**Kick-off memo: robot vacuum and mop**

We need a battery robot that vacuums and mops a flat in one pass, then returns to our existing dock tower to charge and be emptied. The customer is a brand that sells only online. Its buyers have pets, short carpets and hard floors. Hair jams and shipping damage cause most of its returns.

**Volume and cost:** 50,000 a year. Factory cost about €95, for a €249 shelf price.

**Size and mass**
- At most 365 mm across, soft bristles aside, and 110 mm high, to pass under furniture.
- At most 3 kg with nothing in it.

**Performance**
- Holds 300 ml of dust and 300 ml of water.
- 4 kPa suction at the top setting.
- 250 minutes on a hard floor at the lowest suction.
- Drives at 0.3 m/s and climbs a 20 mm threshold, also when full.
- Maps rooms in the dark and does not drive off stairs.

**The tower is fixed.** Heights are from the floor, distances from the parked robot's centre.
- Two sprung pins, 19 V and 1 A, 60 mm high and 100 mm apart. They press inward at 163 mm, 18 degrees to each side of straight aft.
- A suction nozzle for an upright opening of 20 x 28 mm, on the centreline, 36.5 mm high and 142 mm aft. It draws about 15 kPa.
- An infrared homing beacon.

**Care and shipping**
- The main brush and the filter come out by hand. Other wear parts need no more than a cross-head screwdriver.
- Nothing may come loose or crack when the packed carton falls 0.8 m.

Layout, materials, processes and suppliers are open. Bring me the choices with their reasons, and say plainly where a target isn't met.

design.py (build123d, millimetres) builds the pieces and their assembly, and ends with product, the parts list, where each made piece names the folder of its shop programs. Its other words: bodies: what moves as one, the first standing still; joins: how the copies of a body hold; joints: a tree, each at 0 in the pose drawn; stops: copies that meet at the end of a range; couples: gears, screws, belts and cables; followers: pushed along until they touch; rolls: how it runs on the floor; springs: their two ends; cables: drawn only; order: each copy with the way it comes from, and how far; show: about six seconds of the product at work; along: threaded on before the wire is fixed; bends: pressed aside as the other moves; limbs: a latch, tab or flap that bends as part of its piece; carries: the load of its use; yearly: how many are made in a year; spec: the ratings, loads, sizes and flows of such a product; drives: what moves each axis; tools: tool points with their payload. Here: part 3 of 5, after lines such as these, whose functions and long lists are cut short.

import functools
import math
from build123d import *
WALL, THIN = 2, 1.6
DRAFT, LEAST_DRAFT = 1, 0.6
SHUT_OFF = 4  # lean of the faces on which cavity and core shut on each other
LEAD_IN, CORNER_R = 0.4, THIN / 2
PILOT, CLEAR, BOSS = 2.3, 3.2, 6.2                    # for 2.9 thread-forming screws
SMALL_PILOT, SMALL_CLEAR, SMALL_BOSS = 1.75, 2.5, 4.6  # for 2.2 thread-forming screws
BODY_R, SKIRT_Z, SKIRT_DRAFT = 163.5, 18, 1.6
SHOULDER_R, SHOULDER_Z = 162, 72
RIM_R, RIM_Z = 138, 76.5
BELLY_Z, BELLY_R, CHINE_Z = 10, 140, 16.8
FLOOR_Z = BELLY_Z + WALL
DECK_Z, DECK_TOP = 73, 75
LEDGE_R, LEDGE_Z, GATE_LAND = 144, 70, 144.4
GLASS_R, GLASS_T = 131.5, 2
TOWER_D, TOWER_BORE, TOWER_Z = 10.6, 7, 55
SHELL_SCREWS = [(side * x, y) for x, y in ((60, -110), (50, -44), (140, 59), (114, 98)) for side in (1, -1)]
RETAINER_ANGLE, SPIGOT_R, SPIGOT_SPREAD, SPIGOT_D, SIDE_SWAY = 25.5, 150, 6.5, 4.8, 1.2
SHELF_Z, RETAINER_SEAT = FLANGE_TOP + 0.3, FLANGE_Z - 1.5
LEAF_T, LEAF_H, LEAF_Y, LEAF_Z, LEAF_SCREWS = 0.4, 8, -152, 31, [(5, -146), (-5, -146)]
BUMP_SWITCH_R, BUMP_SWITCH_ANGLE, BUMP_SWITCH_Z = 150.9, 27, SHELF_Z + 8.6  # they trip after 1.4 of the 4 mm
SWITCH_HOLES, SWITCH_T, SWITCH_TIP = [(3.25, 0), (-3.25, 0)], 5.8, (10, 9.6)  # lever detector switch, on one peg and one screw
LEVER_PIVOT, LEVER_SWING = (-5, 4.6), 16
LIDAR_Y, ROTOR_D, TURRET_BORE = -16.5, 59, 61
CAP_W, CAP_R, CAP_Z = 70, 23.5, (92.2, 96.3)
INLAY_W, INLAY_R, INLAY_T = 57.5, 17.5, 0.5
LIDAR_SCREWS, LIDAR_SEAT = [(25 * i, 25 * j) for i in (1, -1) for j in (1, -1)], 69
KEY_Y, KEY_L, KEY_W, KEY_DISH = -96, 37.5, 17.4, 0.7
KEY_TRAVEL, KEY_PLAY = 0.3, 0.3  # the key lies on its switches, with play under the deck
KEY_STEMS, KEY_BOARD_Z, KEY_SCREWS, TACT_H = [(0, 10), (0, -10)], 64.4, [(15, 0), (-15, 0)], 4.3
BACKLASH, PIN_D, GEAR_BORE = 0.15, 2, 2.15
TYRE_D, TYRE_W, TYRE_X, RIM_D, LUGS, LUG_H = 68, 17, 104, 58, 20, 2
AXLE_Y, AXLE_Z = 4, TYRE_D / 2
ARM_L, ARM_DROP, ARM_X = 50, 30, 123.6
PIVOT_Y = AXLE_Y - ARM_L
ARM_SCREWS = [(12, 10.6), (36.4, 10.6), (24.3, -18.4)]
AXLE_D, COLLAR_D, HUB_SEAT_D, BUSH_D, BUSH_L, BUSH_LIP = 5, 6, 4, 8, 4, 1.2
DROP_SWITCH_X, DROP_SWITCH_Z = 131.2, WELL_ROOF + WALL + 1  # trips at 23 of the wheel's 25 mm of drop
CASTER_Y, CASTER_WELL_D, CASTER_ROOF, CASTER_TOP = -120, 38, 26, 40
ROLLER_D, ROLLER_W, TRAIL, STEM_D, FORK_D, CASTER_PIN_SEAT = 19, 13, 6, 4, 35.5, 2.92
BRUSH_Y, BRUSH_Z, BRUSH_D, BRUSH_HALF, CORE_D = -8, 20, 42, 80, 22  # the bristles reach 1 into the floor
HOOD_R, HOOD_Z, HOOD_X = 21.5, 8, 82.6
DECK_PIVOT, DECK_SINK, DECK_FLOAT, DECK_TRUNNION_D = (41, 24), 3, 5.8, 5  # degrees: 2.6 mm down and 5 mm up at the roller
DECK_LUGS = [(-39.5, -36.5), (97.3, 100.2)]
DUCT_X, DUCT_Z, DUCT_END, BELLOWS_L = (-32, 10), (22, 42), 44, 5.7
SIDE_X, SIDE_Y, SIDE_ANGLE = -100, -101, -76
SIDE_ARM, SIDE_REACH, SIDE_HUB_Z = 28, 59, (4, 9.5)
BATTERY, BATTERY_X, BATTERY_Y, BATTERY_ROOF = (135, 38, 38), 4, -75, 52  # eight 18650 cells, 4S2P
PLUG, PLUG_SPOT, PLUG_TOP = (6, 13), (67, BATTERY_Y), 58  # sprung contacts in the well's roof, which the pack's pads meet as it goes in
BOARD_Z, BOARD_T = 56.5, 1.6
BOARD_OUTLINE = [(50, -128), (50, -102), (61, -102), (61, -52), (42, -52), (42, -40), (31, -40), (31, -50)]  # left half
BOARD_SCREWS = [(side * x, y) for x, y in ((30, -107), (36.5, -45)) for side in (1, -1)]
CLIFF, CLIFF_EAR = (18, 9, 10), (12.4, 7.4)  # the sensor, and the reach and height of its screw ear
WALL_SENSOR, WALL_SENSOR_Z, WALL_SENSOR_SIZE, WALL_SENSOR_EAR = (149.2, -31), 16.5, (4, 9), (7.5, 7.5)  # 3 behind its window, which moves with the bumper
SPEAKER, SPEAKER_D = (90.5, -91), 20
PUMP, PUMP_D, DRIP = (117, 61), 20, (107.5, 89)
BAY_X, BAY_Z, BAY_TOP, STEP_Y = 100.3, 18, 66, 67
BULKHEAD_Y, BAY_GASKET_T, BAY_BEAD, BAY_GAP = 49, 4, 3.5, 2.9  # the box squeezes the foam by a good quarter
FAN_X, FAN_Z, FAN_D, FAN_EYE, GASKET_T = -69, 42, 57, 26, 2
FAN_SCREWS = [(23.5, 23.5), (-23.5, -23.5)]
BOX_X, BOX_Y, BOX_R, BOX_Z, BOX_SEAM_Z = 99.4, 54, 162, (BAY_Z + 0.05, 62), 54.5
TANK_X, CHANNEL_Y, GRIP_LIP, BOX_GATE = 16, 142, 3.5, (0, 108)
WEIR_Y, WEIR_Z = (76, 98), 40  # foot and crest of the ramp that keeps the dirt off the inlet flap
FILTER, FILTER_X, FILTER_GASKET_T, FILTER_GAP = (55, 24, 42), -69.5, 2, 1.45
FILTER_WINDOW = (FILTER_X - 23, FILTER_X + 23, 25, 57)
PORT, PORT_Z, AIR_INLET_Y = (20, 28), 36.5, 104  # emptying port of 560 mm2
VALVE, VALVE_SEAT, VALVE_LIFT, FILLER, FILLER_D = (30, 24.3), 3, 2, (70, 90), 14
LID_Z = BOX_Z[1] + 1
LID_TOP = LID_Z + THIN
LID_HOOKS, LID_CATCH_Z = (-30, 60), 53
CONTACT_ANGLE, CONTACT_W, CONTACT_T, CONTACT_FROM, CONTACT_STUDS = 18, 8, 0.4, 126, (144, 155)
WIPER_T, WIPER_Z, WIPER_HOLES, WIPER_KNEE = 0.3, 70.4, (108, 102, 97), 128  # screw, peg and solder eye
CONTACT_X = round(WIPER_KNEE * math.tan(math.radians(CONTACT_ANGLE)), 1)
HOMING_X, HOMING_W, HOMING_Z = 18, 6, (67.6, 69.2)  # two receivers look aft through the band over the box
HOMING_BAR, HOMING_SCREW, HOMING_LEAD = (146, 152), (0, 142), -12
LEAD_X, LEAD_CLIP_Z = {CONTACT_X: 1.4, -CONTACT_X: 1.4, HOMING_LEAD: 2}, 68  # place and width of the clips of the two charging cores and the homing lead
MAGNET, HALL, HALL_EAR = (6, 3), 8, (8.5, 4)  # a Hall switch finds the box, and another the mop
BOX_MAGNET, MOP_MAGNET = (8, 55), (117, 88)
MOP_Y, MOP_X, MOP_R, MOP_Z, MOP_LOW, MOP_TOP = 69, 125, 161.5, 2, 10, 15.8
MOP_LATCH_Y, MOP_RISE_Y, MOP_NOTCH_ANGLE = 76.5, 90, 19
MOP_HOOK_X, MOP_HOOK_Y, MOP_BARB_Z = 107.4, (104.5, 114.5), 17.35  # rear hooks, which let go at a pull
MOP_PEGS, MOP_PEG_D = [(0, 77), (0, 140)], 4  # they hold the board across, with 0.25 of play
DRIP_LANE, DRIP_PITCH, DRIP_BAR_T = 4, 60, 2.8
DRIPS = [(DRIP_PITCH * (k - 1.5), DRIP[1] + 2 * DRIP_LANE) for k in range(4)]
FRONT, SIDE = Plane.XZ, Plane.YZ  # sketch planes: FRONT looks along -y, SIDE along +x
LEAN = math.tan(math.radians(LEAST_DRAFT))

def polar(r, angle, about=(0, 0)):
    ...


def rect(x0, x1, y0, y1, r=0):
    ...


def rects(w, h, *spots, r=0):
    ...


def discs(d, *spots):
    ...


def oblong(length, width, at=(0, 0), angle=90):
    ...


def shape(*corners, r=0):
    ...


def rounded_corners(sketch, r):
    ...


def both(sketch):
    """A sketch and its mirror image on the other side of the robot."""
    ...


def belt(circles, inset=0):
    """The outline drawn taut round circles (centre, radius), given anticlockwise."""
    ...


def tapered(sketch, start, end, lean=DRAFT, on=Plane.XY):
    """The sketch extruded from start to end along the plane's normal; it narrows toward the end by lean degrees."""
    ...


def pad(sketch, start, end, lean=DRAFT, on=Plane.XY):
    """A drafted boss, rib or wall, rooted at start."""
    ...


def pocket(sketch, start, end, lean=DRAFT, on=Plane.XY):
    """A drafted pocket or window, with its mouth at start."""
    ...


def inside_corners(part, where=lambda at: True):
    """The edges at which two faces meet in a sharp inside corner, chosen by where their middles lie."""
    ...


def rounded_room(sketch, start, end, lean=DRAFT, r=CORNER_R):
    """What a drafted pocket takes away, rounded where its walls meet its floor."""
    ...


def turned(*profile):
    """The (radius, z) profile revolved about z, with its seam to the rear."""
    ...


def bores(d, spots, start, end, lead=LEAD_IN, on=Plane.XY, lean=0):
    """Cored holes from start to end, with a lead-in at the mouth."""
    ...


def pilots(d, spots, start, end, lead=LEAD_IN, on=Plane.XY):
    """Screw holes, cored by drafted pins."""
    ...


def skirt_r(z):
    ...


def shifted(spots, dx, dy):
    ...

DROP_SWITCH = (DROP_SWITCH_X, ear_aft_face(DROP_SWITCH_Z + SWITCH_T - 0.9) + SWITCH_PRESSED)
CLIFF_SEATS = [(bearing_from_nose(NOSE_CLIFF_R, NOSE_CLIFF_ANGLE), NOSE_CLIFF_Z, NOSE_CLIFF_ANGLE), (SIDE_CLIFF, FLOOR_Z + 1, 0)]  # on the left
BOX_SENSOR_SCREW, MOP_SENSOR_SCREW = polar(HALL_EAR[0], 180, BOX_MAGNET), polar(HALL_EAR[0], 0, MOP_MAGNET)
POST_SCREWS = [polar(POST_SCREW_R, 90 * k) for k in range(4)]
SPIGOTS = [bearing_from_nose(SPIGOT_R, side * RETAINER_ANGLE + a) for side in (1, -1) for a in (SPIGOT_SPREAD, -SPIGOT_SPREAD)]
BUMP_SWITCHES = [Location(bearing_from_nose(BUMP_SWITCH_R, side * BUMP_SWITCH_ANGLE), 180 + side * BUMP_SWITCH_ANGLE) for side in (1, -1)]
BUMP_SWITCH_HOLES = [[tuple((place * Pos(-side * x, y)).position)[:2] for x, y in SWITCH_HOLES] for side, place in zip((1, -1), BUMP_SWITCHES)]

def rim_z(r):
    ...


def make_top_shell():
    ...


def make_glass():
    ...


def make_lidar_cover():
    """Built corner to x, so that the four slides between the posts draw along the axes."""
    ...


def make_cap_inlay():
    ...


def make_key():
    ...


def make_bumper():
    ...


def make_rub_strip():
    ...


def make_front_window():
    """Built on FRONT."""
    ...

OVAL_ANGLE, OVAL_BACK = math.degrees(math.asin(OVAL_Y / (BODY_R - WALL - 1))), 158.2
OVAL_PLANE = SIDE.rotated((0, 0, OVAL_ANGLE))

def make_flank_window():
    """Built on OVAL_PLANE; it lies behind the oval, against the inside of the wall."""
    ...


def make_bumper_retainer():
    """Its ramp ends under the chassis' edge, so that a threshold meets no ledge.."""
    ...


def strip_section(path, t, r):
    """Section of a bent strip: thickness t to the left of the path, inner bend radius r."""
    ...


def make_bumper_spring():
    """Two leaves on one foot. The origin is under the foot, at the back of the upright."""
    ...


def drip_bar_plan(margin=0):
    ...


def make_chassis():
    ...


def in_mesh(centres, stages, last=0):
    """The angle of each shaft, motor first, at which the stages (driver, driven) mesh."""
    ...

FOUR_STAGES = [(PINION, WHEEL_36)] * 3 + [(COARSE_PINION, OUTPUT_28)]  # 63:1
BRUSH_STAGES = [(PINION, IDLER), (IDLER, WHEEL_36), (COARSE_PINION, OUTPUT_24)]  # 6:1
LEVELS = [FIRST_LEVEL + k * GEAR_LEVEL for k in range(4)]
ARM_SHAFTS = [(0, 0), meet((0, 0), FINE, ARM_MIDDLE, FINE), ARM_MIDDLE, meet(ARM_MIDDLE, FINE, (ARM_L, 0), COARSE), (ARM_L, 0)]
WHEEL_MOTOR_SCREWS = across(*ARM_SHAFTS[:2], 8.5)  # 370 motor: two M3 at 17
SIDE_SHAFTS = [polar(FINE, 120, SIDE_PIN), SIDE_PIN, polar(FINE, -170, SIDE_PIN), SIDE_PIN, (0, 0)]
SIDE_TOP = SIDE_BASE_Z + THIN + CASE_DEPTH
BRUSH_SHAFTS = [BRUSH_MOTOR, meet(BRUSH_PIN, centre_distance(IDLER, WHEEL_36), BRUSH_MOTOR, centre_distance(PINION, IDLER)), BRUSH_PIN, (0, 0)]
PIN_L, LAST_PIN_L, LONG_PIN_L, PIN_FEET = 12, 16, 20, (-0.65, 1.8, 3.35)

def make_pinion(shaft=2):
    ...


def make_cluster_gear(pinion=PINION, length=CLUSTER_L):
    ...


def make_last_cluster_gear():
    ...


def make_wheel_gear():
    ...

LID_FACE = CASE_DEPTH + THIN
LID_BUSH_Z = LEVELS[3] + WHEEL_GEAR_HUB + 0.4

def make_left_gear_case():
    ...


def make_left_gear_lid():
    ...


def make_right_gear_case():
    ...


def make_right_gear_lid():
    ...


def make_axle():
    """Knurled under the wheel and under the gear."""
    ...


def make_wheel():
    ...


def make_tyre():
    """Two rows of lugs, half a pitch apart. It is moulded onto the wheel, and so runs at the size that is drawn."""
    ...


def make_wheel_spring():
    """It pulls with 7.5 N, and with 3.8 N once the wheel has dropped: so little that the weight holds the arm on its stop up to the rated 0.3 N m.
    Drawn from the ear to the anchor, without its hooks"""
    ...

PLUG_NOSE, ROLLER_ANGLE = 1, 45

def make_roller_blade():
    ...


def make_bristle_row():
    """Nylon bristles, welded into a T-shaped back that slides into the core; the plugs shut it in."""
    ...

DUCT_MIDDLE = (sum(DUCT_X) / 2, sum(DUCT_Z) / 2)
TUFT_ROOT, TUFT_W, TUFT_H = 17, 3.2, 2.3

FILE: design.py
def make_tuft():
    """Drawn as the floor bends it."""
    cut = lambda r, wide, z0, z1: SIDE.offset(r) * rect(-wide / 2, wide / 2, z0, z1, 0.6)
    root = (TUFT_W + 0.05, SIDE_HUB_Z[0], SIDE_HUB_Z[0] + TUFT_H)
    with BuildPart() as p:
        loft([cut(TUFT_ROOT, *root), cut(SIDE_ARM + 0.3, *root), cut(SIDE_REACH, 9, 0, 2.4)], ruled=True)
    return p.part


# ---------------------------------------------------------------- bulkhead and fan; built on FRONT

FAN_Y, FAN_DEPTH, FAN_EAR = BULKHEAD_Y - GASKET_T, 14, (4, 6)
OUTLET_X, OUTLET_W = FAN_X - FAN_D / 2 - 2.9, 18  # the blower's mouth
ELBOW_L, ELBOW_WALL = 18.5, 1.3


def box_wall(z):
    """How far the box's drafted walls have drawn in at height z."""
    return (BOX_Z[1] - z) * LEAN


def elbow(inset=0, past=0):
    """The hood that turns the blower's air aft, through the bulkhead; its lower front corner clears the wheel arch."""
    low, high, y = FAN_Z + FAN_D / 2 - OUTLET_W - 0.2 + inset, FAN_Z + FAN_D / 2 + 0.2 - inset, FAN_Y - FAN_DEPTH - 0.2 + inset
    side_view = shape((low - 1, -BOX_Y), (high + 1, -BOX_Y), (high + 1, -y), (low + 7.3 - 0.6 * inset, -y), (low - 1, -y - 5.9 + 0.4 * inset))
    hood = tapered(rect(OUTLET_X - ELBOW_L + inset, OUTLET_X - 0.1 + past, low, high), -BULKHEAD_Y - WALL, -y + 1, LEAST_DRAFT)
    return hood & tapered(side_view, -130, -90, 0, SIDE)


def wing_outline():
    """The bulkhead's right wing follows floor, wall and roof, and shuts the exhaust off from the inside of the robot."""
    wall, rim = lambda z: skirt_r(z) - WALL - 0.3, lambda r: (r, rim_z(r) - WALL - 0.3)
    section = [(BELLY_R - 0.8, FLOOR_Z), (BODY_R - 5.8, SKIRT_Z - 0.5), (BODY_R - 5.8, SKIRT_Z + 0.2), (wall(SKIRT_Z), SKIRT_Z + 0.2), rim(wall(LEDGE_Z)), rim(RIM_R + 3.2),
               (RIM_R + 3.2, LEDGE_Z - 0.2), (GLASS_R - 0.3, LEDGE_Z - 0.2), (GLASS_R - 0.3, DECK_Z - 0.1)]
    return [(-math.sqrt(r * r - (BULKHEAD_Y + WALL) ** 2), z) for r, z in section]


def make_bulkhead():
    """It stands in slots at both sides, against a rib of the floor and a rib of the deck."""
    front, back, top = -BULKHEAD_Y, -BULKHEAD_Y - WALL, DECK_Z - 0.1
    fan_screws = shifted(FAN_SCREWS, FAN_X, FAN_Z)
    tongue = DECK_PIVOT[1] + DECK_TRUNNION_D / 2 + 0.3
    guarded_eye = Pos(FAN_X, FAN_Z) * (discs(FAN_EYE) - rects(FAN_EYE + 2, 1.2) - rects(1.2, FAN_EYE + 2))
    spigot_tip = -BOX_Y - box_wall(VALVE[1]) - VALVE_SEAT - VALVE_LIFT
    with BuildPart() as p:
        pad(shape((BAY_X + 2.3, top), (BAY_X + 2.3, FLOOR_Z), *wing_outline()), back, front)
        add(elbow() - elbow(ELBOW_WALL, 2))
        add(elbow(ELBOW_WALL), mode=Mode.SUBTRACT)
        pad(rects(1.4, OUTLET_W, (OUTLET_X + 0.6, FAN_Z + (FAN_D - OUTLET_W) / 2)), front, -FAN_Y - 0.1, 0)
        # the gasket's land leans as the box's wall does
        land = [(z, BAY_GAP - BOX_Y - box_wall(z)) for z in (0, top)]
        add(tapered(bay_gasket_outline(), back, back - WALL, 0) & tapered(shape((top, front), (0, front), *land), -BAY_X, BAY_X, 0, SIDE))
        pocket(guarded_eye + rect(*DUCT_X, *DUCT_Z, 2) + rects(5, 9, *((x, top) for x in LEAD_X)), front, back)
        pad(discs(SMALL_BOSS + 0.2, *fan_screws), front, -FAN_Y + FAN_EAR[0])
        pilots(SMALL_PILOT, fan_screws, -FAN_Y + FAN_EAR[0], back)
        pad(discs(SMALL_BOSS + 0.2, BOX_SENSOR_SCREW), front, front + HALL_EAR[1])
        pilots(SMALL_PILOT, [BOX_SENSOR_SCREW], front + HALL_EAR[1], back)
        # tongues that close the notches of the brush deck's pivots, and ribs beside the gasket's two rings
        pad(Sketch() + [rect(x0, x1 - 0.2, tongue, tongue + WALL) for x0, x1 in DECK_LUGS], front, -DECK_PIVOT[0] + 2)
        pad(rects(1.4, 38, (sum(DECK_LUGS[0]) / 2, tongue + 20)) + rect(15, 16.4, 15, 67.2), front, front + 6)
        pad(rect(16, 94, 66, 67.2) + rect(16, 94, 15, 16.2), front, front + 2)
        # water: a barb for the hose, and a spigot whose slotted nose lifts the tank's poppet
        pad(discs(3.9, VALVE), front, front + 6)
        pad(discs(4.4, VALVE), back, spigot_tip + 0.8, LEAST_DRAFT)
        pad(discs(4.1, VALVE), spigot_tip + 0.8, spigot_tip, 20)
        pocket(rects(6, 1.2, VALVE), spigot_tip, spigot_tip + 1.8, 0)
        bores(1.5, [VALVE], front + 6, spigot_tip, 0)
    return p.part


def make_fan_gasket():
    with BuildPart() as p:
        extrude(discs(FAN_EYE + 16) - discs(FAN_EYE), 3)
    return p.part


def window(edges, grow=0):
    x0, x1, z0, z1 = edges
    return rect(x0 - grow, x1 + grow, z0 - grow, z1 + grow, 2 + grow)


def bay_gasket_outline():
    """A narrow bead round each window, and a bridge between them: about 30 N seats the box."""
    openings = FILTER_WINDOW, (*DUCT_X, *DUCT_Z)
    bridge = rect(FILTER_WINDOW[1] + 1, DUCT_X[0] - 1, DUCT_MIDDLE[1], DUCT_MIDDLE[1] + BAY_BEAD)
    return bridge + [window(edges, BAY_BEAD) for edges in openings] - [window(edges) for edges in openings]


def make_bay_gasket():
    with BuildPart() as p:
        extrude(bay_gasket_outline(), BAY_GASKET_T)
    return p.part


SILENCER_FOOT, SILENCER_ANGLE, SILENCER_L, SILENCER_T = (OUTLET_X - ELBOW_L, BULKHEAD_Y + WALL - 0.6), 65, 40, 6


def make_silencer():
    """Open-cell foam from the bulkhead's wing to the bay's wall and from floor to roof: all the exhaust passes it on the way to the right grille."""
    slant = math.radians(SILENCER_ANGLE)
    step = (STEP_Y - WALL - SILENCER_FOOT[1] - SILENCER_T * math.cos(slant)) / math.sin(slant)
    with BuildPart() as p:
        extrude(shape((0, FLOOR_Z), (step, FLOOR_Z), (step, BAY_Z), (SILENCER_L, BAY_Z), (SILENCER_L, LEDGE_Z), (0, LEDGE_Z)), SILENCER_T)
    return p.part


# ---------------------------------------------------------------- dust and water box

def box_plan(inset=0):
    plan = rect(-BOX_X + inset, BOX_X - inset, BOX_Y + inset, 200) & discs(2 * (BOX_R - inset)).rotate(Axis.Z, -90)
    return plan - rect(-TANK_X - inset, TANK_X + inset, CHANNEL_Y - inset, 200)


def dust_plan(inset):
    return box_plan(inset) & (rect(-200, TANK_X + THIN - inset, 0, CHANNEL_Y) + rect(-200, 0, 0, 200))


def tank_plan(inset):
    return rect(TANK_X + inset, BOX_X - inset, BOX_Y + inset, 200) & discs(2 * (BOX_R - inset)).rotate(Axis.Z, -90)


# flaps: width, height of the opening, thickness, and how far the pegs stand over the opening
INLET_FLAP, PORT_FLAP = (DUCT_X[1] - DUCT_X[0], DUCT_Z[1] - DUCT_Z[0], 0.8, 8), (*PORT, 2, 4)
PEG_HOLE, AIR_FLAP_R, AIR_FLAP_SET, AIR_STEM, POPPET_L = 2.1, 9, 0.6, 3, 6
BOX_MAGNET_Y = BULKHEAD_Y + WALL + 0.4
FILTER_Y, FILTER_TOP = BOX_Y + THIN + FILTER_GAP + FILTER[1] / 2, BOX_Z[0] + THIN + FILTER[2]


def flap_pegs(flap):
    return [(side * flap[0] / 4, flap[1] / 2 + flap[3]) for side in (1, -1)]


def flap_holes(flap, at):
    return rects(*flap[:2], at, r=2) + discs(PEG_HOLE, *shifted(flap_pegs(flap), *at))


def box_room():
    return tapered(dust_plan(THIN) + tank_plan(THIN), BOX_Z[1], BOX_Z[0] + THIN, LEAST_DRAFT)


def front_catches(near, far, half):
    return Sketch() + [rect(x - half, x + half, BOX_Y - far, BOX_Y - near) for x in LID_HOOKS]


def rear_catches(near, far, half):
    return both(rect(TANK_X - far, TANK_X - near, CHANNEL_Y + 9 - half, CHANNEL_Y + 9 + half))


def lid_catches(near, far, half):
    """Plan of the lid's four catches, from near to far off the box's wall."""
    return front_catches(near, far, half) + rear_catches(near, far, half)


def make_box():
    """the emptying port lies in the rear channel."""
    low, high = BOX_Z
    filter_side, filter_back = FILTER_X + FILTER[0] / 2 + 0.2, FILTER_Y + FILTER[1] / 2 - (FILTER_TOP - low - 1) * LEAN
    air_inlet, catch_foot = (AIR_INLET_Y, PORT_Z), LID_CATCH_Z - 0.1
    with BuildPart() as p:
        pad(box_plan(), high, low, LEAST_DRAFT)
        # lips at the channel's mouth, which a finger pulls the box by, and the step under the top band
        pad(both(rect(TANK_X - GRIP_LIP, TANK_X + 1.2, CHANNEL_Y, 200)) & (discs(2 * BOX_R) - discs(2 * BOX_R - 5.2)), high, low, LEAST_DRAFT)
        add(turned((BOX_R + 1, BOX_SEAM_Z), (BOX_R - box_wall(BOX_SEAM_Z) - 0.3, BOX_SEAM_Z), (BOX_R - box_wall(0) - 0.3, 0), (BOX_R + 1, 0)), mode=Mode.SUBTRACT)
        pad(discs(MAGNET[0] + 2.8, BOX_MAGNET), -BOX_Y - 1, -BOX_MAGNET_Y - 0.2, DRAFT, FRONT)
        bores(MAGNET[0] + 0.1, [BOX_MAGNET], -BOX_MAGNET_Y - 0.2, -BOX_MAGNET_Y - MAGNET[1], 0.2, FRONT)
        # catches of the lid: it hinges on the front two; the rear two slope, and let go when it is lifted
        pad(front_catches(-1, 0.7, 4), high, catch_foot + 0.03, LEAST_DRAFT)
        for side in (1, -1):
            at = lambda off: side * (TANK_X - off)
            slope = tapered(shape((at(-1), high), (at(1), high), (at(1), catch_foot + 0.7), (at(-1), catch_foot - 0.7)), -CHANNEL_Y, -BOX_R, 0, FRONT)
            add(tapered(rear_catches(-1.3, 0.7, 4), high, catch_foot - 1, LEAST_DRAFT) & slope)
        add(box_room(), mode=Mode.SUBTRACT)
        pad(rect(filter_side, filter_side + 2.1, BOX_Y + 1, filter_back + 2.1) + rect(filter_side - 4, filter_side + 1, filter_back, filter_back + 2.1)
            + rect(-BOX_X + 1, -BOX_X + 7, filter_back, filter_back + 2.1), low + 1, high, LEAST_DRAFT)
        # the weir: the air carries the dirt up its ramp, and the dirt can't run back; it is hollow from below
        (foot, crest), floor = WEIR_Y, low + THIN
        pad(rect(filter_side, filter_side + 2.1, filter_back, crest + 2), low + 1, WEIR_Z, LEAST_DRAFT)
        pad(shape((foot, floor), (foot, low + 1), (crest + 2, low + 1), (crest + 2 - (WEIR_Z - low - 1) * LEAN, WEIR_Z), (crest, WEIR_Z)), filter_side + 1, TANK_X + 0.5, 0, SIDE)
        hollow = tapered(shape((foot + 0.6, low), (crest + 3, low), (crest + 3, WEIR_Z + 0.6)), -BOX_X, BOX_X, 0, SIDE)
        add(hollow & tapered(rect(filter_side + 2.1, TANK_X - 0.3, foot, crest + 0.3), low, WEIR_Z, LEAST_DRAFT), mode=Mode.SUBTRACT)
        fillet(inside_corners(p.part, lambda at: at.Z < LID_CATCH_Z - 5), CORNER_R)
        pocket(tank_plan(1), high, high - THIN, 0)
        pocket(window(FILTER_WINDOW) + flap_holes(INLET_FLAP, DUCT_MIDDLE) + discs(7, VALVE), -BOX_Y + 1, -BOX_Y - 2.2, 0, FRONT)
        pocket(flap_holes(PORT_FLAP, (0, PORT_Z)), -CHANNEL_Y - 1, -CHANNEL_Y + 2.2, 0, FRONT)
        pocket(discs(AIR_STEM, air_inlet) + discs(3.6, *(polar(5, 45 + 90 * k, air_inlet) for k in range(4))), -BOX_X - 1, -BOX_X + 2.2, 0, SIDE)
    return p.part


def make_tank_lid():
    """Drawn as welded, without the ridge that the ultrasonic horn melts down"""
    with BuildPart() as p:
        pad(tank_plan(1.05), 0, THIN)
        bores(FILLER_D, [FILLER], THIN, 0)
    return p.part


def make_filler_plug():
    """With a tab to pull it by, and a vent that lets air follow the water."""
    r = FILLER_D / 2
    with BuildPart() as p:
        add(turned((0, 2.4), (0, 1), (r - 1.6, 1), (r - 1.5, -2.8), (r - 0.2, -2.8), (r + 0.6, -2), (r + 0.6, -THIN), (r + 0.25, -THIN), (r + 0.25, 0), (r + 2, 0), (r + 1.9, 2.4)))
        pad(rect(-4, 4, -r - 9, -r, 1), 0, 1.2)
        pad(rect(-3, 3, -r - 8.5, -r - 7), 1.2, 2.4)
        bores(1.3, [(0, 0)], 2.4, 1, 0)
    return p.part


def make_tank_valve():
    """A grommet that seals on the bulkhead's spigot, with a seat and a windowed cage for the poppet and its spring."""
    roof = VALVE_SEAT + VALVE_LIFT + POPPET_L + 0.5
    with BuildPart() as p:
        add(turned((2.6, -1.4), (5, -1.4), (5, 0), (3.75, 0), (3.75, THIN), (4.3, THIN), (4.3, 2.2), (3.4, 3.4), (3.4, roof + 1), (0, roof + 1), (0, roof),
                   (2.6, roof), (2.6, VALVE_SEAT), (1.85, VALVE_SEAT), (1.85, 0.2)))
        pocket(discs(2.2, (0, VALVE_SEAT + 1.5)), -5, 5, 0, SIDE)
    return p.part


def make_poppet():
    """Drawn lifted by the spigot; once the box is out, its spring shuts it on the seat."""
    return turned((0, 0), (2.55, 0), (2.55, POPPET_L), (0, POPPET_L))


def make_flap(flap):
    """The sheet lies on z = 0; its pegs pass the wall below."""
    wide, high, thick, over = flap
    r = PEG_HOLE / 2 + 0.03
    peg = turned((0, 0), (r, 0), (r, -THIN), (r + 0.45, -THIN), (r - 0.3, -THIN - 0.7), (0, -THIN - 0.7))
    with BuildPart() as p:
        extrude(rect(-wide / 2 - 1.8, wide / 2 + 1.8, -high / 2 - 1.6, high / 2 + over + 2.5, 2), thick)
        add([peg.moved(Location(spot)) for spot in flap_pegs(flap)])
    return p.part


def make_inlet_flap():
    return make_flap(INLET_FLAP)


def make_port_flap():
    return make_flap(PORT_FLAP)


def make_air_flap():
    """An umbrella whose rim presses on the wall: it holds the robot's 4 kPa and opens to the dock's blower, at about 6 kPa."""
    r, stem = AIR_FLAP_R, AIR_STEM / 2 + 0.03
    return turned((0, 2.6), (3, 2.6), (r, 0.7), (r, -AIR_FLAP_SET), (r - 0.8, -AIR_FLAP_SET), (2.8, 1), (2.5, 0), (stem, 0), (stem, -THIN), (stem + 0.5, -THIN), (stem - 0.3, -THIN - 0.8), (0, -THIN - 0.8))

def lid_hook_span():
    """A hook and the window over its barb widen upward, since the cavity's pin shuts on the core there; a degree less spares the gasket's seat."""
    return tapered(lid_catches(-0.5, 4, 4.1), LID_TOP, LID_CATCH_Z - 2.4, SHUT_OFF - 1)


def lid_windows():
    """Over the barbs."""
    return lid_hook_span() & tapered(lid_catches(-2, 1.1, 6), LID_TOP, LID_CATCH_Z - 0.1)


LATCH_W, LATCH_ROOT, LATCH_Y, LATCH_TOP, LATCH_SWING = 18, CHANNEL_Y + 1, 160, BAY_TOP + 1.1, 5.5
STUDS = [polar(r, 90 + side * CONTACT_ANGLE) for side in (1, -1) for r in CONTACT_STUDS]


def make_box_lid(staked=True):
    lead_in = lambda at: shape((at(-0.2), LID_CATCH_Z), (at(1.4), LID_CATCH_Z - 2.8), (at(-0.2), LID_CATCH_Z - 2.8))
    with BuildPart() as p:
        outline = rect(-BOX_X, BOX_X, BOX_Y, 200) & discs(2 * BOX_R).rotate(Axis.Z, -90)
        pad(outline + lid_catches(-1, 2.4, 5.5), LID_Z, LID_TOP, 0)
        add(tapered(lid_catches(-1, 2.4, 6), LID_Z, LID_CATCH_Z - 2.4) & lid_hook_span())
        pocket(lead_in(lambda off: BOX_Y - off), -BOX_X, BOX_X, 0, SIDE)
        for side in (1, -1):
            pocket(lead_in(lambda off: side * (TANK_X - off)), -CHANNEL_Y, -BOX_R, 0, FRONT)
        add(lid_windows(), mode=Mode.SUBTRACT)
        # lugs behind the channel's wall pass the bay gasket's push from the box to the latch
        lug = shape((CHANNEL_Y + 0.1, LID_Z), (CHANNEL_Y + 0.1, LID_Z - 2.4), (CHANNEL_Y + 1, LID_Z - 5), (CHANNEL_Y + 2.2, LID_Z - 5), (CHANNEL_Y + 2.6, LID_Z))
        add(tapered(lug, -TANK_X, TANK_X, 0, SIDE) & tapered(both(rect(LATCH_W / 2 + 1.4, TANK_X - 0.4, 0, 200)), LID_Z, LID_Z - 6))
        # the latch: a tongue with a barb that catches behind the shell, and a tab that the thumb pushes in
        pocket(both(rect(LATCH_W / 2, LATCH_W / 2 + 1.2, LATCH_ROOT, 170)), LID_TOP, LID_Z, 0)
        pad(shape((LATCH_Y - 4.6, LID_TOP), (LATCH_Y, LID_TOP), (LATCH_Y, LATCH_TOP), (LATCH_Y - 0.6, LATCH_TOP)), -5, 5, 0, SIDE)
        pad(rects(LATCH_W - 1, THIN, (0, BOX_R - 1.2)), LID_Z, LID_Z - 11)
        pocket(oblong(FILLER_D + 19, FILLER_D + 5, (FILLER[0], FILLER[1] - 7)), LID_TOP, LID_Z)
        # studs, heat-staked over the contacts
        pad(discs(2, *STUDS), LID_TOP, LID_TOP + CONTACT_T + (0 if staked else 1.6), 0)
        if staked:
            pad(discs(4, *STUDS), LID_TOP + CONTACT_T, LID_TOP + CONTACT_T + 0.4, 0)
    return p.part


def lid_gasket_outline():
    return dust_plan(0.1) - dust_plan(3.3)


def make_lid_gasket():
    with BuildPart() as p:
        extrude(lid_gasket_outline(), 1.5)
    return p.part


def make_pre_filter():
    with BuildPart() as p:
        extrude(rects(FILTER[0] - 3.6, FILTER[2] - 3.6, r=1), 3)
    return p.part


def make_filter_gasket():
    with BuildPart() as p:
        extrude(rects(FILTER[0] - 2, FILTER[2] - 2, r=1) - rects(FILTER[0] - 7, FILTER[2] - 7, r=1), FILTER_GASKET_T)
    return p.part


CONTACT_PATH = [(CONTACT_FROM, 0), (BOX_R + 0.2, 0), (BOX_R + 0.2, -9.5)]
WIPER_W, WIPER_BEND_R, WIPER_BORES, STUD_HOLE = 6, 0.8, (SMALL_CLEAR, 1.9, 1.2), 2.1
WIPER_PATH = [(WIPER_HOLES[2] - 2, WIPER_Z - WIPER_T), (113, WIPER_Z - WIPER_T), (WIPER_KNEE, LID_TOP + CONTACT_T - 0.2), (WIPER_KNEE + 5.5, LID_TOP + 3)]


def make_contact():
    """Meets the wiper on top, and the dock's sprung pin at the rear, where the box's wall backs it."""
    with BuildPart() as p:
        pad(strip_section(CONTACT_PATH, CONTACT_T, CONTACT_T), -CONTACT_W / 2, CONTACT_W / 2, 0, SIDE)
        bores(STUD_HOLE, [(0, y) for y in CONTACT_STUDS], 0, CONTACT_T, 0)
    return p.part


def make_wiper():
    """Drawn as it sits; it is bent 4 degrees further, and presses with about 1 N."""
    with BuildPart() as p:
        pad(strip_section(WIPER_PATH, WIPER_T, WIPER_BEND_R), -WIPER_W / 2, WIPER_W / 2, 0, SIDE)
        for d, y in zip(WIPER_BORES, WIPER_HOLES):
            bores(d, [(0, y)], WIPER_Z - WIPER_T, WIPER_Z, 0)
    return p.part


# ---------------------------------------------------------------- mop

def mop_plan(inset=0, notched=True):
    plan = rect(-MOP_X + inset, MOP_X - inset, MOP_Y + inset, 200) & discs(2 * (MOP_R - inset)).rotate(Axis.Z, -90)
    notch = rect(-7 - inset, 7 + inset, MOP_R - 4 - inset, 200)
    return plan - [notch.rotate(Axis.Z, side * MOP_NOTCH_ANGLE) for side in (1, -1)] if notched else plan


def mop_room():
    return rounded_room(rounded_corners(mop_plan(THIN + 0.1), CORNER_R + 0.4), BAY_Z + 4, MOP_Z + THIN, LEAST_DRAFT)


def mop_hook_span():
    """A rear hook and the window under its barb, seen from the side: both widen downward, since the core's pin shuts on the cavity there."""
    return tapered(rect(-200, 200, MOP_HOOK_Y[0] + 0.4, MOP_HOOK_Y[1] - 0.4), MOP_BARB_Z + 2.4, MOP_Z, -SHUT_OFF)


def mop_windows():
    """Under the barbs of the rear hooks."""
    high, edge = MOP_BARB_Z - MOP_Z, MOP_HOOK_X + 1.4
    section = shape((MOP_HOOK_X, MOP_Z), (edge + high * math.tan(math.radians(SHUT_OFF)), MOP_Z), (edge, MOP_BARB_Z), (MOP_HOOK_X + high * LEAN, MOP_BARB_Z))
    return tapered(both(section), 0, -200, 0, FRONT) & mop_hook_span()


MOP_SLIT = (MOP_LATCH_Y - 4.4, 97, MOP_Z + THIN + 0.2)


def make_mop_board():
    floor, latch = MOP_Z + THIN, (MOP_LATCH_Y - 3, MOP_LATCH_Y + 3)
    with BuildPart() as p:
        pad(mop_plan(), MOP_Z, MOP_TOP, LEAST_DRAFT)
        pad(mop_plan(notched=False), MOP_Z, floor, LEAST_DRAFT)
        pocket(rect(-200, 200, 0, MOP_RISE_Y), MOP_TOP, MOP_LOW, 8)
        for side in (1, -1):  # the latches: a hook and a button on a length of wall that is cut free
            at = lambda off: side * (MOP_X + off)
            pad(shape((at(-2.2), MOP_LOW - 1), (at(-0.1), MOP_LOW - 1), (at(-0.1), BAY_Z + 0.1), (at(0.8), BAY_Z + 0.1), (at(0.8), BAY_Z + 0.5), (at(-0.6), BAY_Z + 2.8), (at(-2.2), BAY_Z + 2.8)), -latch[1], -latch[0], 0, FRONT)
            pad(rect(latch[0], MOP_RISE_Y - 2, floor + 1.6, MOP_LOW - 0.3, 0.8), at(-0.5), at(1.1), 5, SIDE)
            pocket(rect(*MOP_SLIT[:2], MOP_SLIT[2], MOP_SLIT[2] + 1.1) + rect(MOP_SLIT[0], MOP_SLIT[0] + 1.2, MOP_SLIT[2], MOP_TOP), at(2), at(-3), 0, SIDE)
        add(mop_room(), mode=Mode.SUBTRACT)
        pad(Sketch() + [rect(-0.6, 0.6, MOP_R - 4.5, MOP_R - 0.6).rotate(Axis.Z, side * MOP_NOTCH_ANGLE) for side in (1, -1)], floor, MOP_TOP - 1, LEAST_DRAFT)
        # ribs, a cup with its hole under each spout of the drip bar, sockets of the chassis' pegs, and the magnet's post
        pad(Sketch() + [rect(x - 0.6, x + 0.6, MOP_Y + 1, math.sqrt(MOP_R ** 2 - x * x) - 1.2) for x in (-DRIP_PITCH, 0, DRIP_PITCH)] + rect(-100, 100, 84, 85.2), floor, floor + 3)
        pad(discs(14, *DRIPS) - discs(11.6, *DRIPS), floor, floor + 3.5)
        bores(3, DRIPS, floor, MOP_Z, 0)
        pad(discs(MOP_PEG_D + 3.6, *MOP_PEGS) + discs(MAGNET[0] + 3, MOP_MAGNET), floor, MOP_TOP - 0.3, LEAST_DRAFT)
        bores(MOP_PEG_D + 0.25, MOP_PEGS, MOP_TOP - 0.3, floor, lean=LEAST_DRAFT)
        bores(MAGNET[0] + 0.1, [MOP_MAGNET], MOP_TOP - 0.3, MOP_TOP - 0.5 - MAGNET[1], 0.2)
        pocket(discs(MAGNET[0] - 1, MOP_MAGNET), MOP_TOP - 0.5 - MAGNET[1], floor)
        # rear hooks
        add(tapered(both(rect(MOP_HOOK_X - 1.7, MOP_HOOK_X + 1.2, 0, 200)), floor, MOP_BARB_Z + 2.4, LEAST_DRAFT) & mop_hook_span())
        for side in (1, -1):
            at = lambda off: side * (MOP_HOOK_X + off)
            pocket(shape((at(1.3), MOP_BARB_Z), (at(1.3), MOP_BARB_Z + 3), (at(-0.7), MOP_BARB_Z + 3)), -MOP_HOOK_Y[0] + 1, -MOP_HOOK_Y[1] - 1, 0, FRONT)
        add(mop_windows(), mode=Mode.SUBTRACT)
    return p.part


def make_drip_bar():
    """Welded under the chassis, which roofs its grooves. They lead the water to the middle and halve it twice, so that the four spouts
    have equal ways."""
    top, groove = BAY_Z - WALL, 1.6
    run = lambda x0, x1, lane0, lane1: rect(x0 - groove / 2, x1 + groove / 2, DRIP[1] + lane0 * DRIP_LANE - groove / 2, DRIP[1] + lane1 * DRIP_LANE + groove / 2)
    with BuildPart() as p:
        pad(drip_bar_plan(), top, top - DRIP_BAR_T)
        pad(discs(3.4, *DRIPS), top - DRIP_BAR_T, MOP_LOW - 2)
        pocket(run(0, DRIP[0], 0, 0) + run(0, 0, 0, 1) + both(run(0, DRIP_PITCH, 1, 1) + run(DRIP_PITCH, DRIP_PITCH, 1, 2) + run(DRIPS[2][0], DRIPS[3][0], 2, 2)), top, top - 1.4, 0)
        bores(1.2, DRIPS, top - 1.4, MOP_LOW - 2, 0)
    return p.part


# ---------------------------------------------------------------- boards

def main_board_outline():
    return shape(*BOARD_OUTLINE, *((-x, y) for x, y in BOARD_OUTLINE[::-1]), r=1.5)


def make_main_board():
    with BuildPart() as p:
        extrude(main_board_outline() - discs(CLEAR, *BOARD_SCREWS), BOARD_T)
    return p.part


KEY_BOARD = (38, 36)


def make_key_board():
    with BuildPart() as p:
        extrude(rects(*KEY_BOARD, r=1.5) - discs(SMALL_CLEAR, *KEY_SCREWS), BOARD_T)
    return p.part


# ---------------------------------------------------------------- bought units and standard parts

def make_screw(d, length, head_d, head_h, pointed=True):
    tip = [(0.15 * d, -length), (d / 2, 0.8 * d - length)] if pointed else [(0.38 * d, -length), (d / 2, 0.12 * d - length)]
    with BuildPart() as p:
        add(turned((0, -length), *tip, (d / 2, 0), (head_d / 2, 0), (head_d / 2, 0.5 * head_h), (0.32 * head_d, head_h), (0, head_h)))
        pocket(rects(0.5 * head_d, 0.13 * head_d) + rects(0.13 * head_d, 0.5 * head_d), head_h, 0.4 * head_h, 0)
    return p.part


def make_dowel(d, length):
    c = d / 10
    return turned((0, 0), (d / 2 - c, 0), (d / 2, c), (d / 2, length - c), (d / 2 - c, length), (0, length))


def make_ring(inner, outer, length):
    with BuildPart() as p:
        extrude(discs(outer) - discs(inner), length)
    return p.part


def make_bearing_outer(bore, outside, wide):
    """Outer ring and shields of a ball bearing."""
    gap, land = (bore + 0.33 * (outside - bore)) / 2 + 0.05, (bore + 0.67 * (outside - bore)) / 2
    return turned((gap, 0.3), (land, 0.3), (land, 0), (outside / 2, 0), (outside / 2, wide), (land, wide), (land, wide - 0.3), (gap, wide - 0.3))


def make_bearing_inner(bore, outside, wide):
    return make_ring(bore, bore + 0.33 * (outside - bore), wide)


def make_o_ring(bore, cord):
    with BuildPart() as p:
        Torus((bore + cord) / 2, cord / 2)
    return p.part


MOTOR_PLUG_R = 8


def make_motor(d, length, boss_d, shaft_d, screws, thread, encoder=False):
    """A brushed can motor; its face is z = 0 and its screw holes lie on y."""
    with BuildPart() as p:
        Cylinder(d / 2, length, align=(Align.CENTER, Align.CENTER, Align.MAX))
        chamfer(p.edges().filter_by(GeomType.CIRCLE), 0.6)
        pad(discs(boss_d), 0, 1.5, 0)
        pad(rects(5, 4, (0, MOTOR_PLUG_R)), -length, -length - 2.5, 0)
        if encoder:
            pad(discs(d - 2), -length - 1.5, -length - 3, 0)
            pad(rects(4, 11, (8, 0)), -length - 3, -length - 6, 0)
        bores(shaft_d + 0.06, [(0, 0)], 2, -length - 4, 0)
        bores(thread, [(0, screws / 2), (0, -screws / 2)], 0, -4, 0)
    return p.part


def make_motor_shaft(d, back, front, magnet=False):
    with BuildPart() as p:
        pad(discs(d), -back, front, 0)
        if magnet:
            pad(discs(10), -back, -back + 2.2, 0)
    return p.part


def make_lidar():
    """Triangulation module: bearing housing, flange, and the lobe of its belt motor."""
    with BuildPart() as p:
        pad(discs(63), 52, LIDAR_SEAT - WALL, 0)
        pad(rects(58, 58, r=4) + belt([((0, 0), 22), ((-44, 0), 13)]), LIDAR_SEAT - WALL, LIDAR_SEAT, 0)
        pad(discs(24.4, (-44, 0)), 53, LIDAR_SEAT - WALL, 0)
        pad(discs(9, (-44, 0)), LIDAR_SEAT, LIDAR_SEAT + 3, 0)
        pad(discs(56), LIDAR_SEAT, DECK_Z - 1, 0)
        pad(rects(10, 6, (0, -32)), 60, 65, 0)
        bores(30.1, [(0, 0)], DECK_Z - 1, 58, 0)
        bores(SMALL_CLEAR, LIDAR_SCREWS, LIDAR_SEAT - WALL, LIDAR_SEAT, 0)
    return p.part


def make_lidar_rotor():
    with BuildPart() as p:
        pad(discs(ROTOR_D), DECK_Z - 0.5, CAP_Z[0] - 1, 0)
        fillet(p.edges().group_by(Axis.Z)[-1], 1.5)
        pad(discs(30), 58, DECK_Z, 0)
        pocket(oblong(11, 6, (15, 86), 0) + discs(5, (-13, 86)), ROTOR_D, ROTOR_D / 2 - 7, 0, FRONT)
    return p.part


def make_fan():
    """Centrifugal blower; z = 0 is its inlet face, and it blows toward -x."""
    r = FAN_D / 2
    with BuildPart() as p:
        pad(discs(FAN_D) + rect(OUTLET_X - FAN_X, 0, r - OUTLET_W, r), 0, FAN_DEPTH, 0)
        pad(discs(38), FAN_DEPTH, FAN_DEPTH + 11, 0)
        pad(Sketch() + [belt([(s, 3), ((0, 0), 9)]) for s in FAN_SCREWS], *FAN_EAR, 0)
        pocket(discs(FAN_D - 2.4) + rect(-FAN_D, 0, r - OUTLET_W + 1.2, r - 1.2), 2.4, FAN_DEPTH - 1.2, 0)
        bores(FAN_EYE, [(0, 0)], 0, 2.4, 0)
        bores(4.06, [(0, 0)], FAN_DEPTH - 1.2, FAN_DEPTH + 9, 0)
        bores(SMALL_CLEAR, FAN_SCREWS, *FAN_EAR, 0)
    return p.part


def make_impeller():
    blade = shape(polar(12, 0), polar(19, -22), polar(24, -48), polar(24, -45), polar(19.3, -19), polar(12.4, 3))
    with BuildPart() as p:
        pad(discs(49), FAN_DEPTH - 3, FAN_DEPTH - 2, 0)
        pad(Sketch() + [blade.rotate(Axis.Z, 40 * k) for k in range(9)], 3, FAN_DEPTH - 3, 0)
        pad(discs(9), 6, FAN_DEPTH - 3, 0)
        pad(discs(4), FAN_DEPTH - 2, FAN_DEPTH + 9, 0)
    return p.part


def make_battery():
    with BuildPart() as p:
        pad(rects(BATTERY[1], BATTERY[2], (0, BATTERY[2] / 2), r=9), -BATTERY[0] / 2, BATTERY[0] / 2, 0, SIDE)
    return p.part


def make_battery_plug():
    """It snaps into the well's roof from below, and its flange takes the push of its five contacts, which are drawn pressed."""
    (wide, long), top = PLUG, BATTERY_ROOF + WALL
    with BuildPart() as p:
        pad(rects(wide, long), BATTERY_ROOF, PLUG_TOP, 0)
        pad(rects(wide, long + 3), BATTERY_ROOF, BATTERY_ROOF - 0.7, 0)
        pad(rects(3, 1.5, *((0, 2.5 * k) for k in range(-2, 3))), BATTERY_ROOF - 0.7, FLOOR_Z + 1 + BATTERY[2], 0)
        for side in (1, -1):
            at = lambda off: side * (long / 2 + off)
            pad(shape((at(-0.5), top + 0.05), (at(0.5), top + 0.05), (at(0), top + 2.5), (at(-0.5), top + 2.5)), -2, 2, 0, SIDE)
    return p.part


def make_battery_pad():
    with BuildPart() as p:
        extrude(rects(100, 8, r=2), 1.5)
    return p.part


PUMP_H, PUMP_PORTS = 44, (-130, math.degrees(math.atan2(DRIP[1] - PUMP[1], DRIP[0] - PUMP[0])))


def make_pump():
    with BuildPart() as p:
        pad(discs(PUMP_D), 0, PUMP_H, 0)
        for angle in PUMP_PORTS:
            pad(discs(3.6, (0, PUMP_H - 4)), 0, PUMP_D / 2 + 4, 0, SIDE.rotated((0, 0, angle)))
    return p.part


def make_switch():
    with BuildPart() as p:
        pad(rect(-6.4, 6.4, -1.5, 5) + rects(0.9, 3, *((x, -2.5) for x in (-5, 0, 5))), 0, SWITCH_T, 0)
        pocket(discs(1.66, LEVER_PIVOT), 0.87, SWITCH_T - 0.87, 0)
        bores(2.1, SWITCH_HOLES, 0, SWITCH_T, 0)
    return p.part


def make_switch_lever():
    (x, y), (root, level) = SWITCH_TIP, LEVER_PIVOT
    blade = shape((root, level + 0.47), (x, y - 0.3), (x + 1.2, y - 0.8), (x + 1.2, y - 0.5), (x, y), (root, level + 0.77))
    with BuildPart() as p:
        pad(discs(1.6, LEVER_PIVOT) + blade, 0.9, SWITCH_T - 0.9, 0)
    return p.part


def make_tact_switch():
    with BuildPart() as p:
        pad(rects(6, 6), 0, TACT_H - 0.9, 0)
        bores(3.56, [(0, 0)], TACT_H - 0.9, 2 - KEY_TRAVEL, 0)
    return p.part


def make_tact_plunger():
    with BuildPart() as p:
        pad(discs(3.5), 2, TACT_H, 0)
    return p.part


def make_cliff_sensor():
    """Emitter and receiver behind a clear shoe, with a baffle between them."""
    with BuildPart() as p:
        pad(rects(*CLIFF[:2]), 0, CLIFF[2] - 1, 0)
        pad(rects(6.4, 5.4, (3.9, 0), (-3.9, 0), r=1), 0, -1.5, 0)
        pad(rect(0, CLIFF_EAR[0] + 2.6, -2.6, 2.6), CLIFF_EAR[1], CLIFF_EAR[1] + THIN, 0)
        bores(SMALL_CLEAR, [(CLIFF_EAR[0], 0)], CLIFF_EAR[1], CLIFF_EAR[1] + THIN, 0)
    return p.part


def make_front_eye():
    with BuildPart() as p:
        pad(rect(-12.5, 12.5, -11, -3.5), 0, 11.5, 0)
        pad(rect(-3, 3, -4, 2.6), 0, THIN, 0)
        pad(discs(5, (-7, 6), (0, 6), (7, 6)), 11, 13, 0, FRONT)
        bores(SMALL_CLEAR, [(0, 0)], 0, THIN, 0)
    return p.part


def make_homing_eye():
    """Two receivers, each in a shade of its own, on one bar."""
    low, high = HOMING_Z
    with BuildPart() as p:
        pad(rect(-HOMING_X, HOMING_X, *HOMING_BAR) + rect(-2.6, 2.6, HOMING_SCREW[1] - 2.2, HOMING_BAR[1]), low, high, 0)
        pad(both(rect(HOMING_X - HOMING_W / 2, HOMING_X + HOMING_W / 2, HOMING_BAR[0], 170)) & discs(2 * SHOULDER_R - 0.6), BAY_TOP + 0.1, high, 0)
        bores(SMALL_CLEAR, [HOMING_SCREW], low, high, 0)
    return p.part


def make_hall_switch():
    reach, z = HALL_EAR
    with BuildPart() as p:
        pad(rects(HALL, HALL), 0, z + THIN, 0)
        pad(rect(0, reach + 2.6, -2.6, 2.6), z, z + THIN, 0)
        bores(SMALL_CLEAR, [(reach, 0)], z, z + THIN, 0)
    return p.part


def make_magnet():
    with BuildPart() as p:
        extrude(discs(MAGNET[0]), MAGNET[1])
    return p.part


def make_wall_sensor():
    (thick, wide), (reach, z) = WALL_SENSOR_SIZE, WALL_SENSOR_EAR
    with BuildPart() as p:
        pad(rects(thick, wide), 0, 42, 0)
        pocket(discs(6, (0, 23), (0, 35)), thick / 2, thick / 2 - 1.2, 0, SIDE)
        pad(rect(-thick / 2, thick / 2, 0, reach + 2.6), z, z + THIN, 0)
        bores(SMALL_CLEAR, [(0, reach)], z, z + THIN, 0)
    return p.part


def make_speaker():
    return turned((0, 1.5), (SPEAKER_D / 2 - 1.5, 0.5), (SPEAKER_D / 2 - 1.5, 0), (SPEAKER_D / 2, 0), (SPEAKER_D / 2, 3), (5.5, 3.6), (5.5, 6), (0, 6))


def make_filter():
    """250 cm2 of pleated class 12 medium in a wedge frame, which the box's ribs press onto its gasket. The origin is in the middle of its top.
    A finger lifts it by the tab; the wrong way round, the tab lands on the box's wall."""
    wide, deep, high = FILTER
    flanks, fold = 40, 3
    pleats = [(-wide / 2 + 2 + k * (wide - 4) / flanks, 2 - deep / 2 + (deep - 6 - fold) * (k % 2)) for k in range(flanks + 1)]
    with BuildPart() as p:
        pad(rects(wide, deep, r=CORNER_R + 0.5), 0, -high, LEAST_DRAFT)
        fillet(p.edges().group_by(Axis.Z)[0], CORNER_R)
        pocket(rects(wide - 4, high - 4, (0, -high / 2)), -deep, deep / 2 - THIN, 0, FRONT)
        pocket(rects(wide - 8, high - 8, (0, -high / 2)), 0, deep, 0, FRONT)
        pad(shape(*pleats, *((x, y + fold) for x, y in pleats[::-1])), -2, 2 - high, 0)
        pad(rect(-10, 10, deep / 2 - 1, deep / 2 + 12), 0, -THIN, 0)
        pad(both(rect(8.5, 10, deep / 2 + 0.3, deep / 2 + 12)), -THIN, -8, 0)
    return p.part


def make_mop_cloth():
    """Drawn as the floor presses its 3 mm pile."""
    with BuildPart() as p:
        pad(rounded_corners(mop_plan(-0.3, notched=False), 3), 0, MOP_Z, 0)
    return p.part


# ---------------------------------------------------------------- places

UP, DOWN, AFT, AHEAD, LEFT, RIGHT = [0, 0, 1], [0, 0, -1], [0, 1, 0], [0, -1, 0], [1, 0, 0], [-1, 0, 0]
HANDS = {"left": 1, "right": -1}
FLIP = Rot(180, 0, 0)


def frame(origin, x, z):
    return Plane(origin, x_dir=x, z_dir=z).location


def at(spot, z=0, angle=0, hand=1):
    return Location((spot[0], hand * spot[1], z), hand * angle)


def upright(x, y, z):
    """Place of a piece that is built on FRONT."""
    return FRONT.location * Location((x, z, -y))


def motor_place(shafts, hand=1):
    (x0, y0), (x1, y1) = shafts[:2]
    return at(shafts[0], -THIN, math.degrees(math.atan2(y1 - y0, x1 - x0)), hand)


ARMS = [(frame((hand * ARM_X, PIVOT_Y, AXLE_Z), AFT, (hand, 0, 0)), hand) for hand in HANDS.values()]
BRUSH_DRIVE = frame((HOOD_X + THIN, BRUSH_Y, BRUSH_Z), AFT, LEFT)
ROLLER = frame((THIN - BRUSH_HALF, BRUSH_Y, BRUSH_Z), AFT, LEFT) * Rot(0, 0, ROLLER_ANGLE)
END_CAP = frame((-BRUSH_HALF - 0.6, BRUSH_Y, BRUSH_Z), AHEAD, RIGHT)
SIDE_DRIVE = frame((SIDE_X, SIDE_Y, SIDE_TOP), LEFT, DOWN)
SIDE_BRUSH = at((SIDE_X, SIDE_Y), 0, SIDE_ANGLE)
CASTER_AXLE = frame((0, CASTER_Y + TRAIL, ROLLER_D / 2), AFT, LEFT)
FAN = upright(FAN_X, FAN_Y, FAN_Z)
SWITCH_PLACES = [BUMP_SWITCHES[0] * Pos(0, 0, BUMP_SWITCH_Z + SWITCH_T) * Rot(0, 180, 0), BUMP_SWITCHES[1] * Pos(0, 0, BUMP_SWITCH_Z),
                 at(DROP_SWITCH, DROP_SWITCH_Z + SWITCH_T) * FLIP, at((-DROP_SWITCH[0], DROP_SWITCH[1]), DROP_SWITCH_Z, 180)]
SWITCH_SCREWS = [*(at(holes[1], BUMP_SWITCH_Z + SWITCH_T) for holes in BUMP_SWITCH_HOLES),
                 *(at((hand * (DROP_SWITCH[0] + SWITCH_HOLES[1][0]), DROP_SWITCH[1]), DROP_SWITCH_Z + SWITCH_T) for hand in HANDS.values())]
CLIFF_PLACES = [at((hand * x, y), z, 90 + hand * (angle - 90)) for (x, y), z, angle in CLIFF_SEATS for hand in HANDS.values()]
TACT_PLACES = [at(spot, KEY_BOARD_Z + BOARD_T) for spot in shifted(KEY_STEMS, 0, KEY_Y)]
ARM_ANGLES = in_mesh(ARM_SHAFTS, FOUR_STAGES)
SIDE_ANGLES = in_mesh(SIDE_SHAFTS, FOUR_STAGES, -SIDE_ANGLE)
BRUSH_ANGLES = in_mesh(BRUSH_SHAFTS, BRUSH_STAGES, ROLLER_ANGLE)
TRAINS = [*((place, hand, ARM_SHAFTS, ARM_ANGLES) for place, hand in ARMS), (SIDE_DRIVE, 1, SIDE_SHAFTS, SIDE_ANGLES)]
FILTER_Z = FILTER_TOP - FILTER[2] / 2
INLET_SEAT = frame((DUCT_MIDDLE[0], BOX_Y + THIN + box_wall(DUCT_MIDDLE[1]), DUCT_MIDDLE[1]), RIGHT, (0, 1, LEAN))
VALVE_PLACE = frame((VALVE[0], BOX_Y + box_wall(VALVE[1]), VALVE[1]), LEFT, AFT)
POPPET_PLACE = VALVE_PLACE * Pos(0, 0, VALVE_SEAT + VALVE_LIFT)
MAGNET_PLACES = [upright(BOX_MAGNET[0], BOX_MAGNET_Y + MAGNET[1], BOX_MAGNET[1]), at(MOP_MAGNET, MOP_TOP - 0.5 - MAGNET[1])]
HALL_PLACES = [upright(BOX_MAGNET[0], BULKHEAD_Y, BOX_MAGNET[1]) * Rot(0, 0, 180), at(MOP_MAGNET, BAY_Z)]
PORT_SEAT = frame((0, CHANNEL_Y - box_wall(PORT_Z), PORT_Z), RIGHT, (0, 1, -LEAN))

if __name__ == "__main__":
    screw_29x95, screw_2x10 = make_screw(2.9, 9.5, 5.5, 2.4), make_screw(2, 10, 3.8, 1.65)
    screw_22 = {length: make_screw(2.2, length, 4.2, 1.8) for length in (4.5, 6.5, 9.5, 19)}
    screw_m3, screw_m25, screw_m2 = make_screw(3, 5, 5.6, 2.4, False), make_screw(2.5, 5, 5, 2.1, False), make_screw(2, 4, 4, 1.6, False)
    pinion, cluster, last_cluster, wheel_gear = make_pinion(), make_cluster_gear(), make_last_cluster_gear(), make_wheel_gear()
    gear_pin, last_pin, bush = make_dowel(PIN_D, PIN_L), make_dowel(PIN_D, LAST_PIN_L), make_ring(AXLE_D + 0.02, BUSH_D, BUSH_L)
    axle, wheel, tyre, spring = make_axle(), make_wheel(), make_tyre(), make_wheel_spring()
    wheel_motor, wheel_shaft = make_motor(24.4, 30.8, 6.4, 2, 17, 3, True), make_motor_shaft(2, 36.6, 5.7, True)
    switch, lever, tact, plunger, cliff = make_switch(), make_switch_lever(), make_tact_switch(), make_tact_plunger(), make_cliff_sensor()
    blade, bristles, tuft, contact, wiper = make_roller_blade(), make_bristle_row(), make_tuft(), make_contact(), make_wiper()
    flank_window, retainer, wall_sensor, hall_switch, magnet = make_flank_window(), make_bumper_retainer(), make_wall_sensor(), make_hall_switch(), make_magnet()
    assembly = Compound(children=[
        Location() * make_chassis(),  # Chassis-1
        Location() * make_top_shell(),  # Top shell-1
        *[at(spot, TOWER_Z - 2.5) * FLIP * screw_29x95 for spot in SHELL_SCREWS],  # Shell screw
        Pos(0, 0, DECK_TOP) * make_glass(),  # Top glass-1
        at((0, LIDAR_Y), 0, -45) * make_lidar_cover(),  # Lidar cover-1
        *[at(spot, DECK_Z) * FLIP * screw_22[6.5] for spot in shifted(POST_SCREWS, 0, LIDAR_Y)],  # Turret screw
        at((0, LIDAR_Y), CAP_Z[1] - INLAY_T) * make_cap_inlay(),  # Cap inlay-1
        at((0, LIDAR_Y)) * make_lidar(),  # Lidar-1
        at((0, LIDAR_Y)) * make_lidar_rotor(),  # Lidar rotor-1
        *[at(spot, LIDAR_SEAT - WALL) * FLIP * screw_22[6.5] for spot in shifted(LIDAR_SCREWS, 0, LIDAR_Y)],  # Lidar screw
        at((0, KEY_Y)) * make_key(),  # Key-1
        at((0, KEY_Y), KEY_BOARD_Z) * make_key_board(),  # Key board-1
        *[place * tact for place in TACT_PLACES],  # Key switch
        *[place * plunger for place in TACT_PLACES],  # Key switch plunger
        *[at(spot, KEY_BOARD_Z) * FLIP * screw_22[6.5] for spot in shifted(KEY_SCREWS, 0, KEY_Y)],  # Key board screw
        *[Pos(hand * CONTACT_X, 0, 0) * wiper for hand in HANDS.values()],  # Charging wiper
        *[at((hand * CONTACT_X, WIPER_HOLES[0]), WIPER_Z - WIPER_T) * FLIP * screw_22[4.5] for hand in HANDS.values()],  # Wiper screw
        Location() * make_bumper(),  # Bumper-1
        Location() * make_rub_strip(),  # Rub strip-1
        FRONT.location * make_front_window(),  # Front window-1
        *[Rot(0, 0, turn) * OVAL_PLANE.location * flank_window for turn in (0, 180 - 2 * OVAL_ANGLE)],  # Flank window
        *[Rot(0, 0, hand * RETAINER_ANGLE) * retainer for hand in HANDS.values()],  # Bumper retainer
        *[at(spot, RETAINER_SEAT) * FLIP * screw_22[9.5] for spot in SPIGOTS],  # Retainer screw
        Pos(0, LEAF_Y, LEAF_Z) * make_bumper_spring(),  # Bumper spring-1
        *[at(spot, LEAF_Z + LEAF_T) * screw_22[6.5] for spot in LEAF_SCREWS],  # Spring screw
        *[place * switch for place in SWITCH_PLACES],  # Microswitch
        *[place * lever for place in SWITCH_PLACES],  # Microswitch lever
        *[place * screw_2x10 for place in SWITCH_SCREWS],  # Switch screw
        ARMS[0][0] * make_left_gear_case(),  # Left gear case-1
        ARMS[1][0] * make_right_gear_case(),  # Right gear case-1

        ARMS[0][0] * make_left_gear_lid(),  # Left gear lid-1
        ARMS[1][0] * make_right_gear_lid(),  # Right gear lid-1
        *[arm * at(spot, LID_FACE, 0, hand) * screw_22[9.5] for arm, hand in ARMS for spot in ARM_SCREWS],  # Gear lid screw
        *[arm * motor_place(ARM_SHAFTS, hand) * wheel_motor for arm, hand in ARMS],  # Wheel motor
        *[arm * motor_place(ARM_SHAFTS, hand) * wheel_shaft for arm, hand in ARMS],  # Wheel motor shaft
        *[arm * at(spot, 0, 0, hand) * screw_m3 for arm, hand in ARMS for spot in WHEEL_MOTOR_SCREWS],  # Wheel motor screw
        *[place * at(shafts[0], LEVELS[0] - 0.3, angles[0], hand) * pinion for place, hand, shafts, angles in TRAINS],  # Pinion
        *[place * at(shafts[k], LEVELS[k - 1], angles[k], hand) * cluster for place, hand, shafts, angles in TRAINS for k in (1, 2)],  # Cluster gear
        *[place * at(shafts[3], LEVELS[2], angles[3], hand) * last_cluster for place, hand, shafts, angles in TRAINS],  # Last cluster gear
        *[arm * at(spot, foot, 0, hand) * gear_pin for arm, hand in ARMS for spot, foot in zip(ARM_SHAFTS[1:3], PIN_FEET)],  # Gear pin
        *[arm * at(ARM_SHAFTS[3], PIN_FEET[2], 0, hand) * last_pin for arm, hand in ARMS],  # Last gear pin
        *[arm * at((ARM_L, 0), LEVELS[3]) * wheel_gear for arm, hand in ARMS],  # Wheel gear
        *[arm * at((ARM_L, 0)) * axle for arm, hand in ARMS],  # Axle
        *[arm * at((ARM_L, 0), z) * bush for arm, hand in ARMS for z in (-BUSH_L, LID_BUSH_Z)],  # Axle bush
        *[arm * at((ARM_L, 0), TYRE_X - ARM_X) * wheel for arm, hand in ARMS],  # Wheel
        *[arm * at((ARM_L, 0), TYRE_X - ARM_X) * tyre for arm, hand in ARMS],  # Tyre
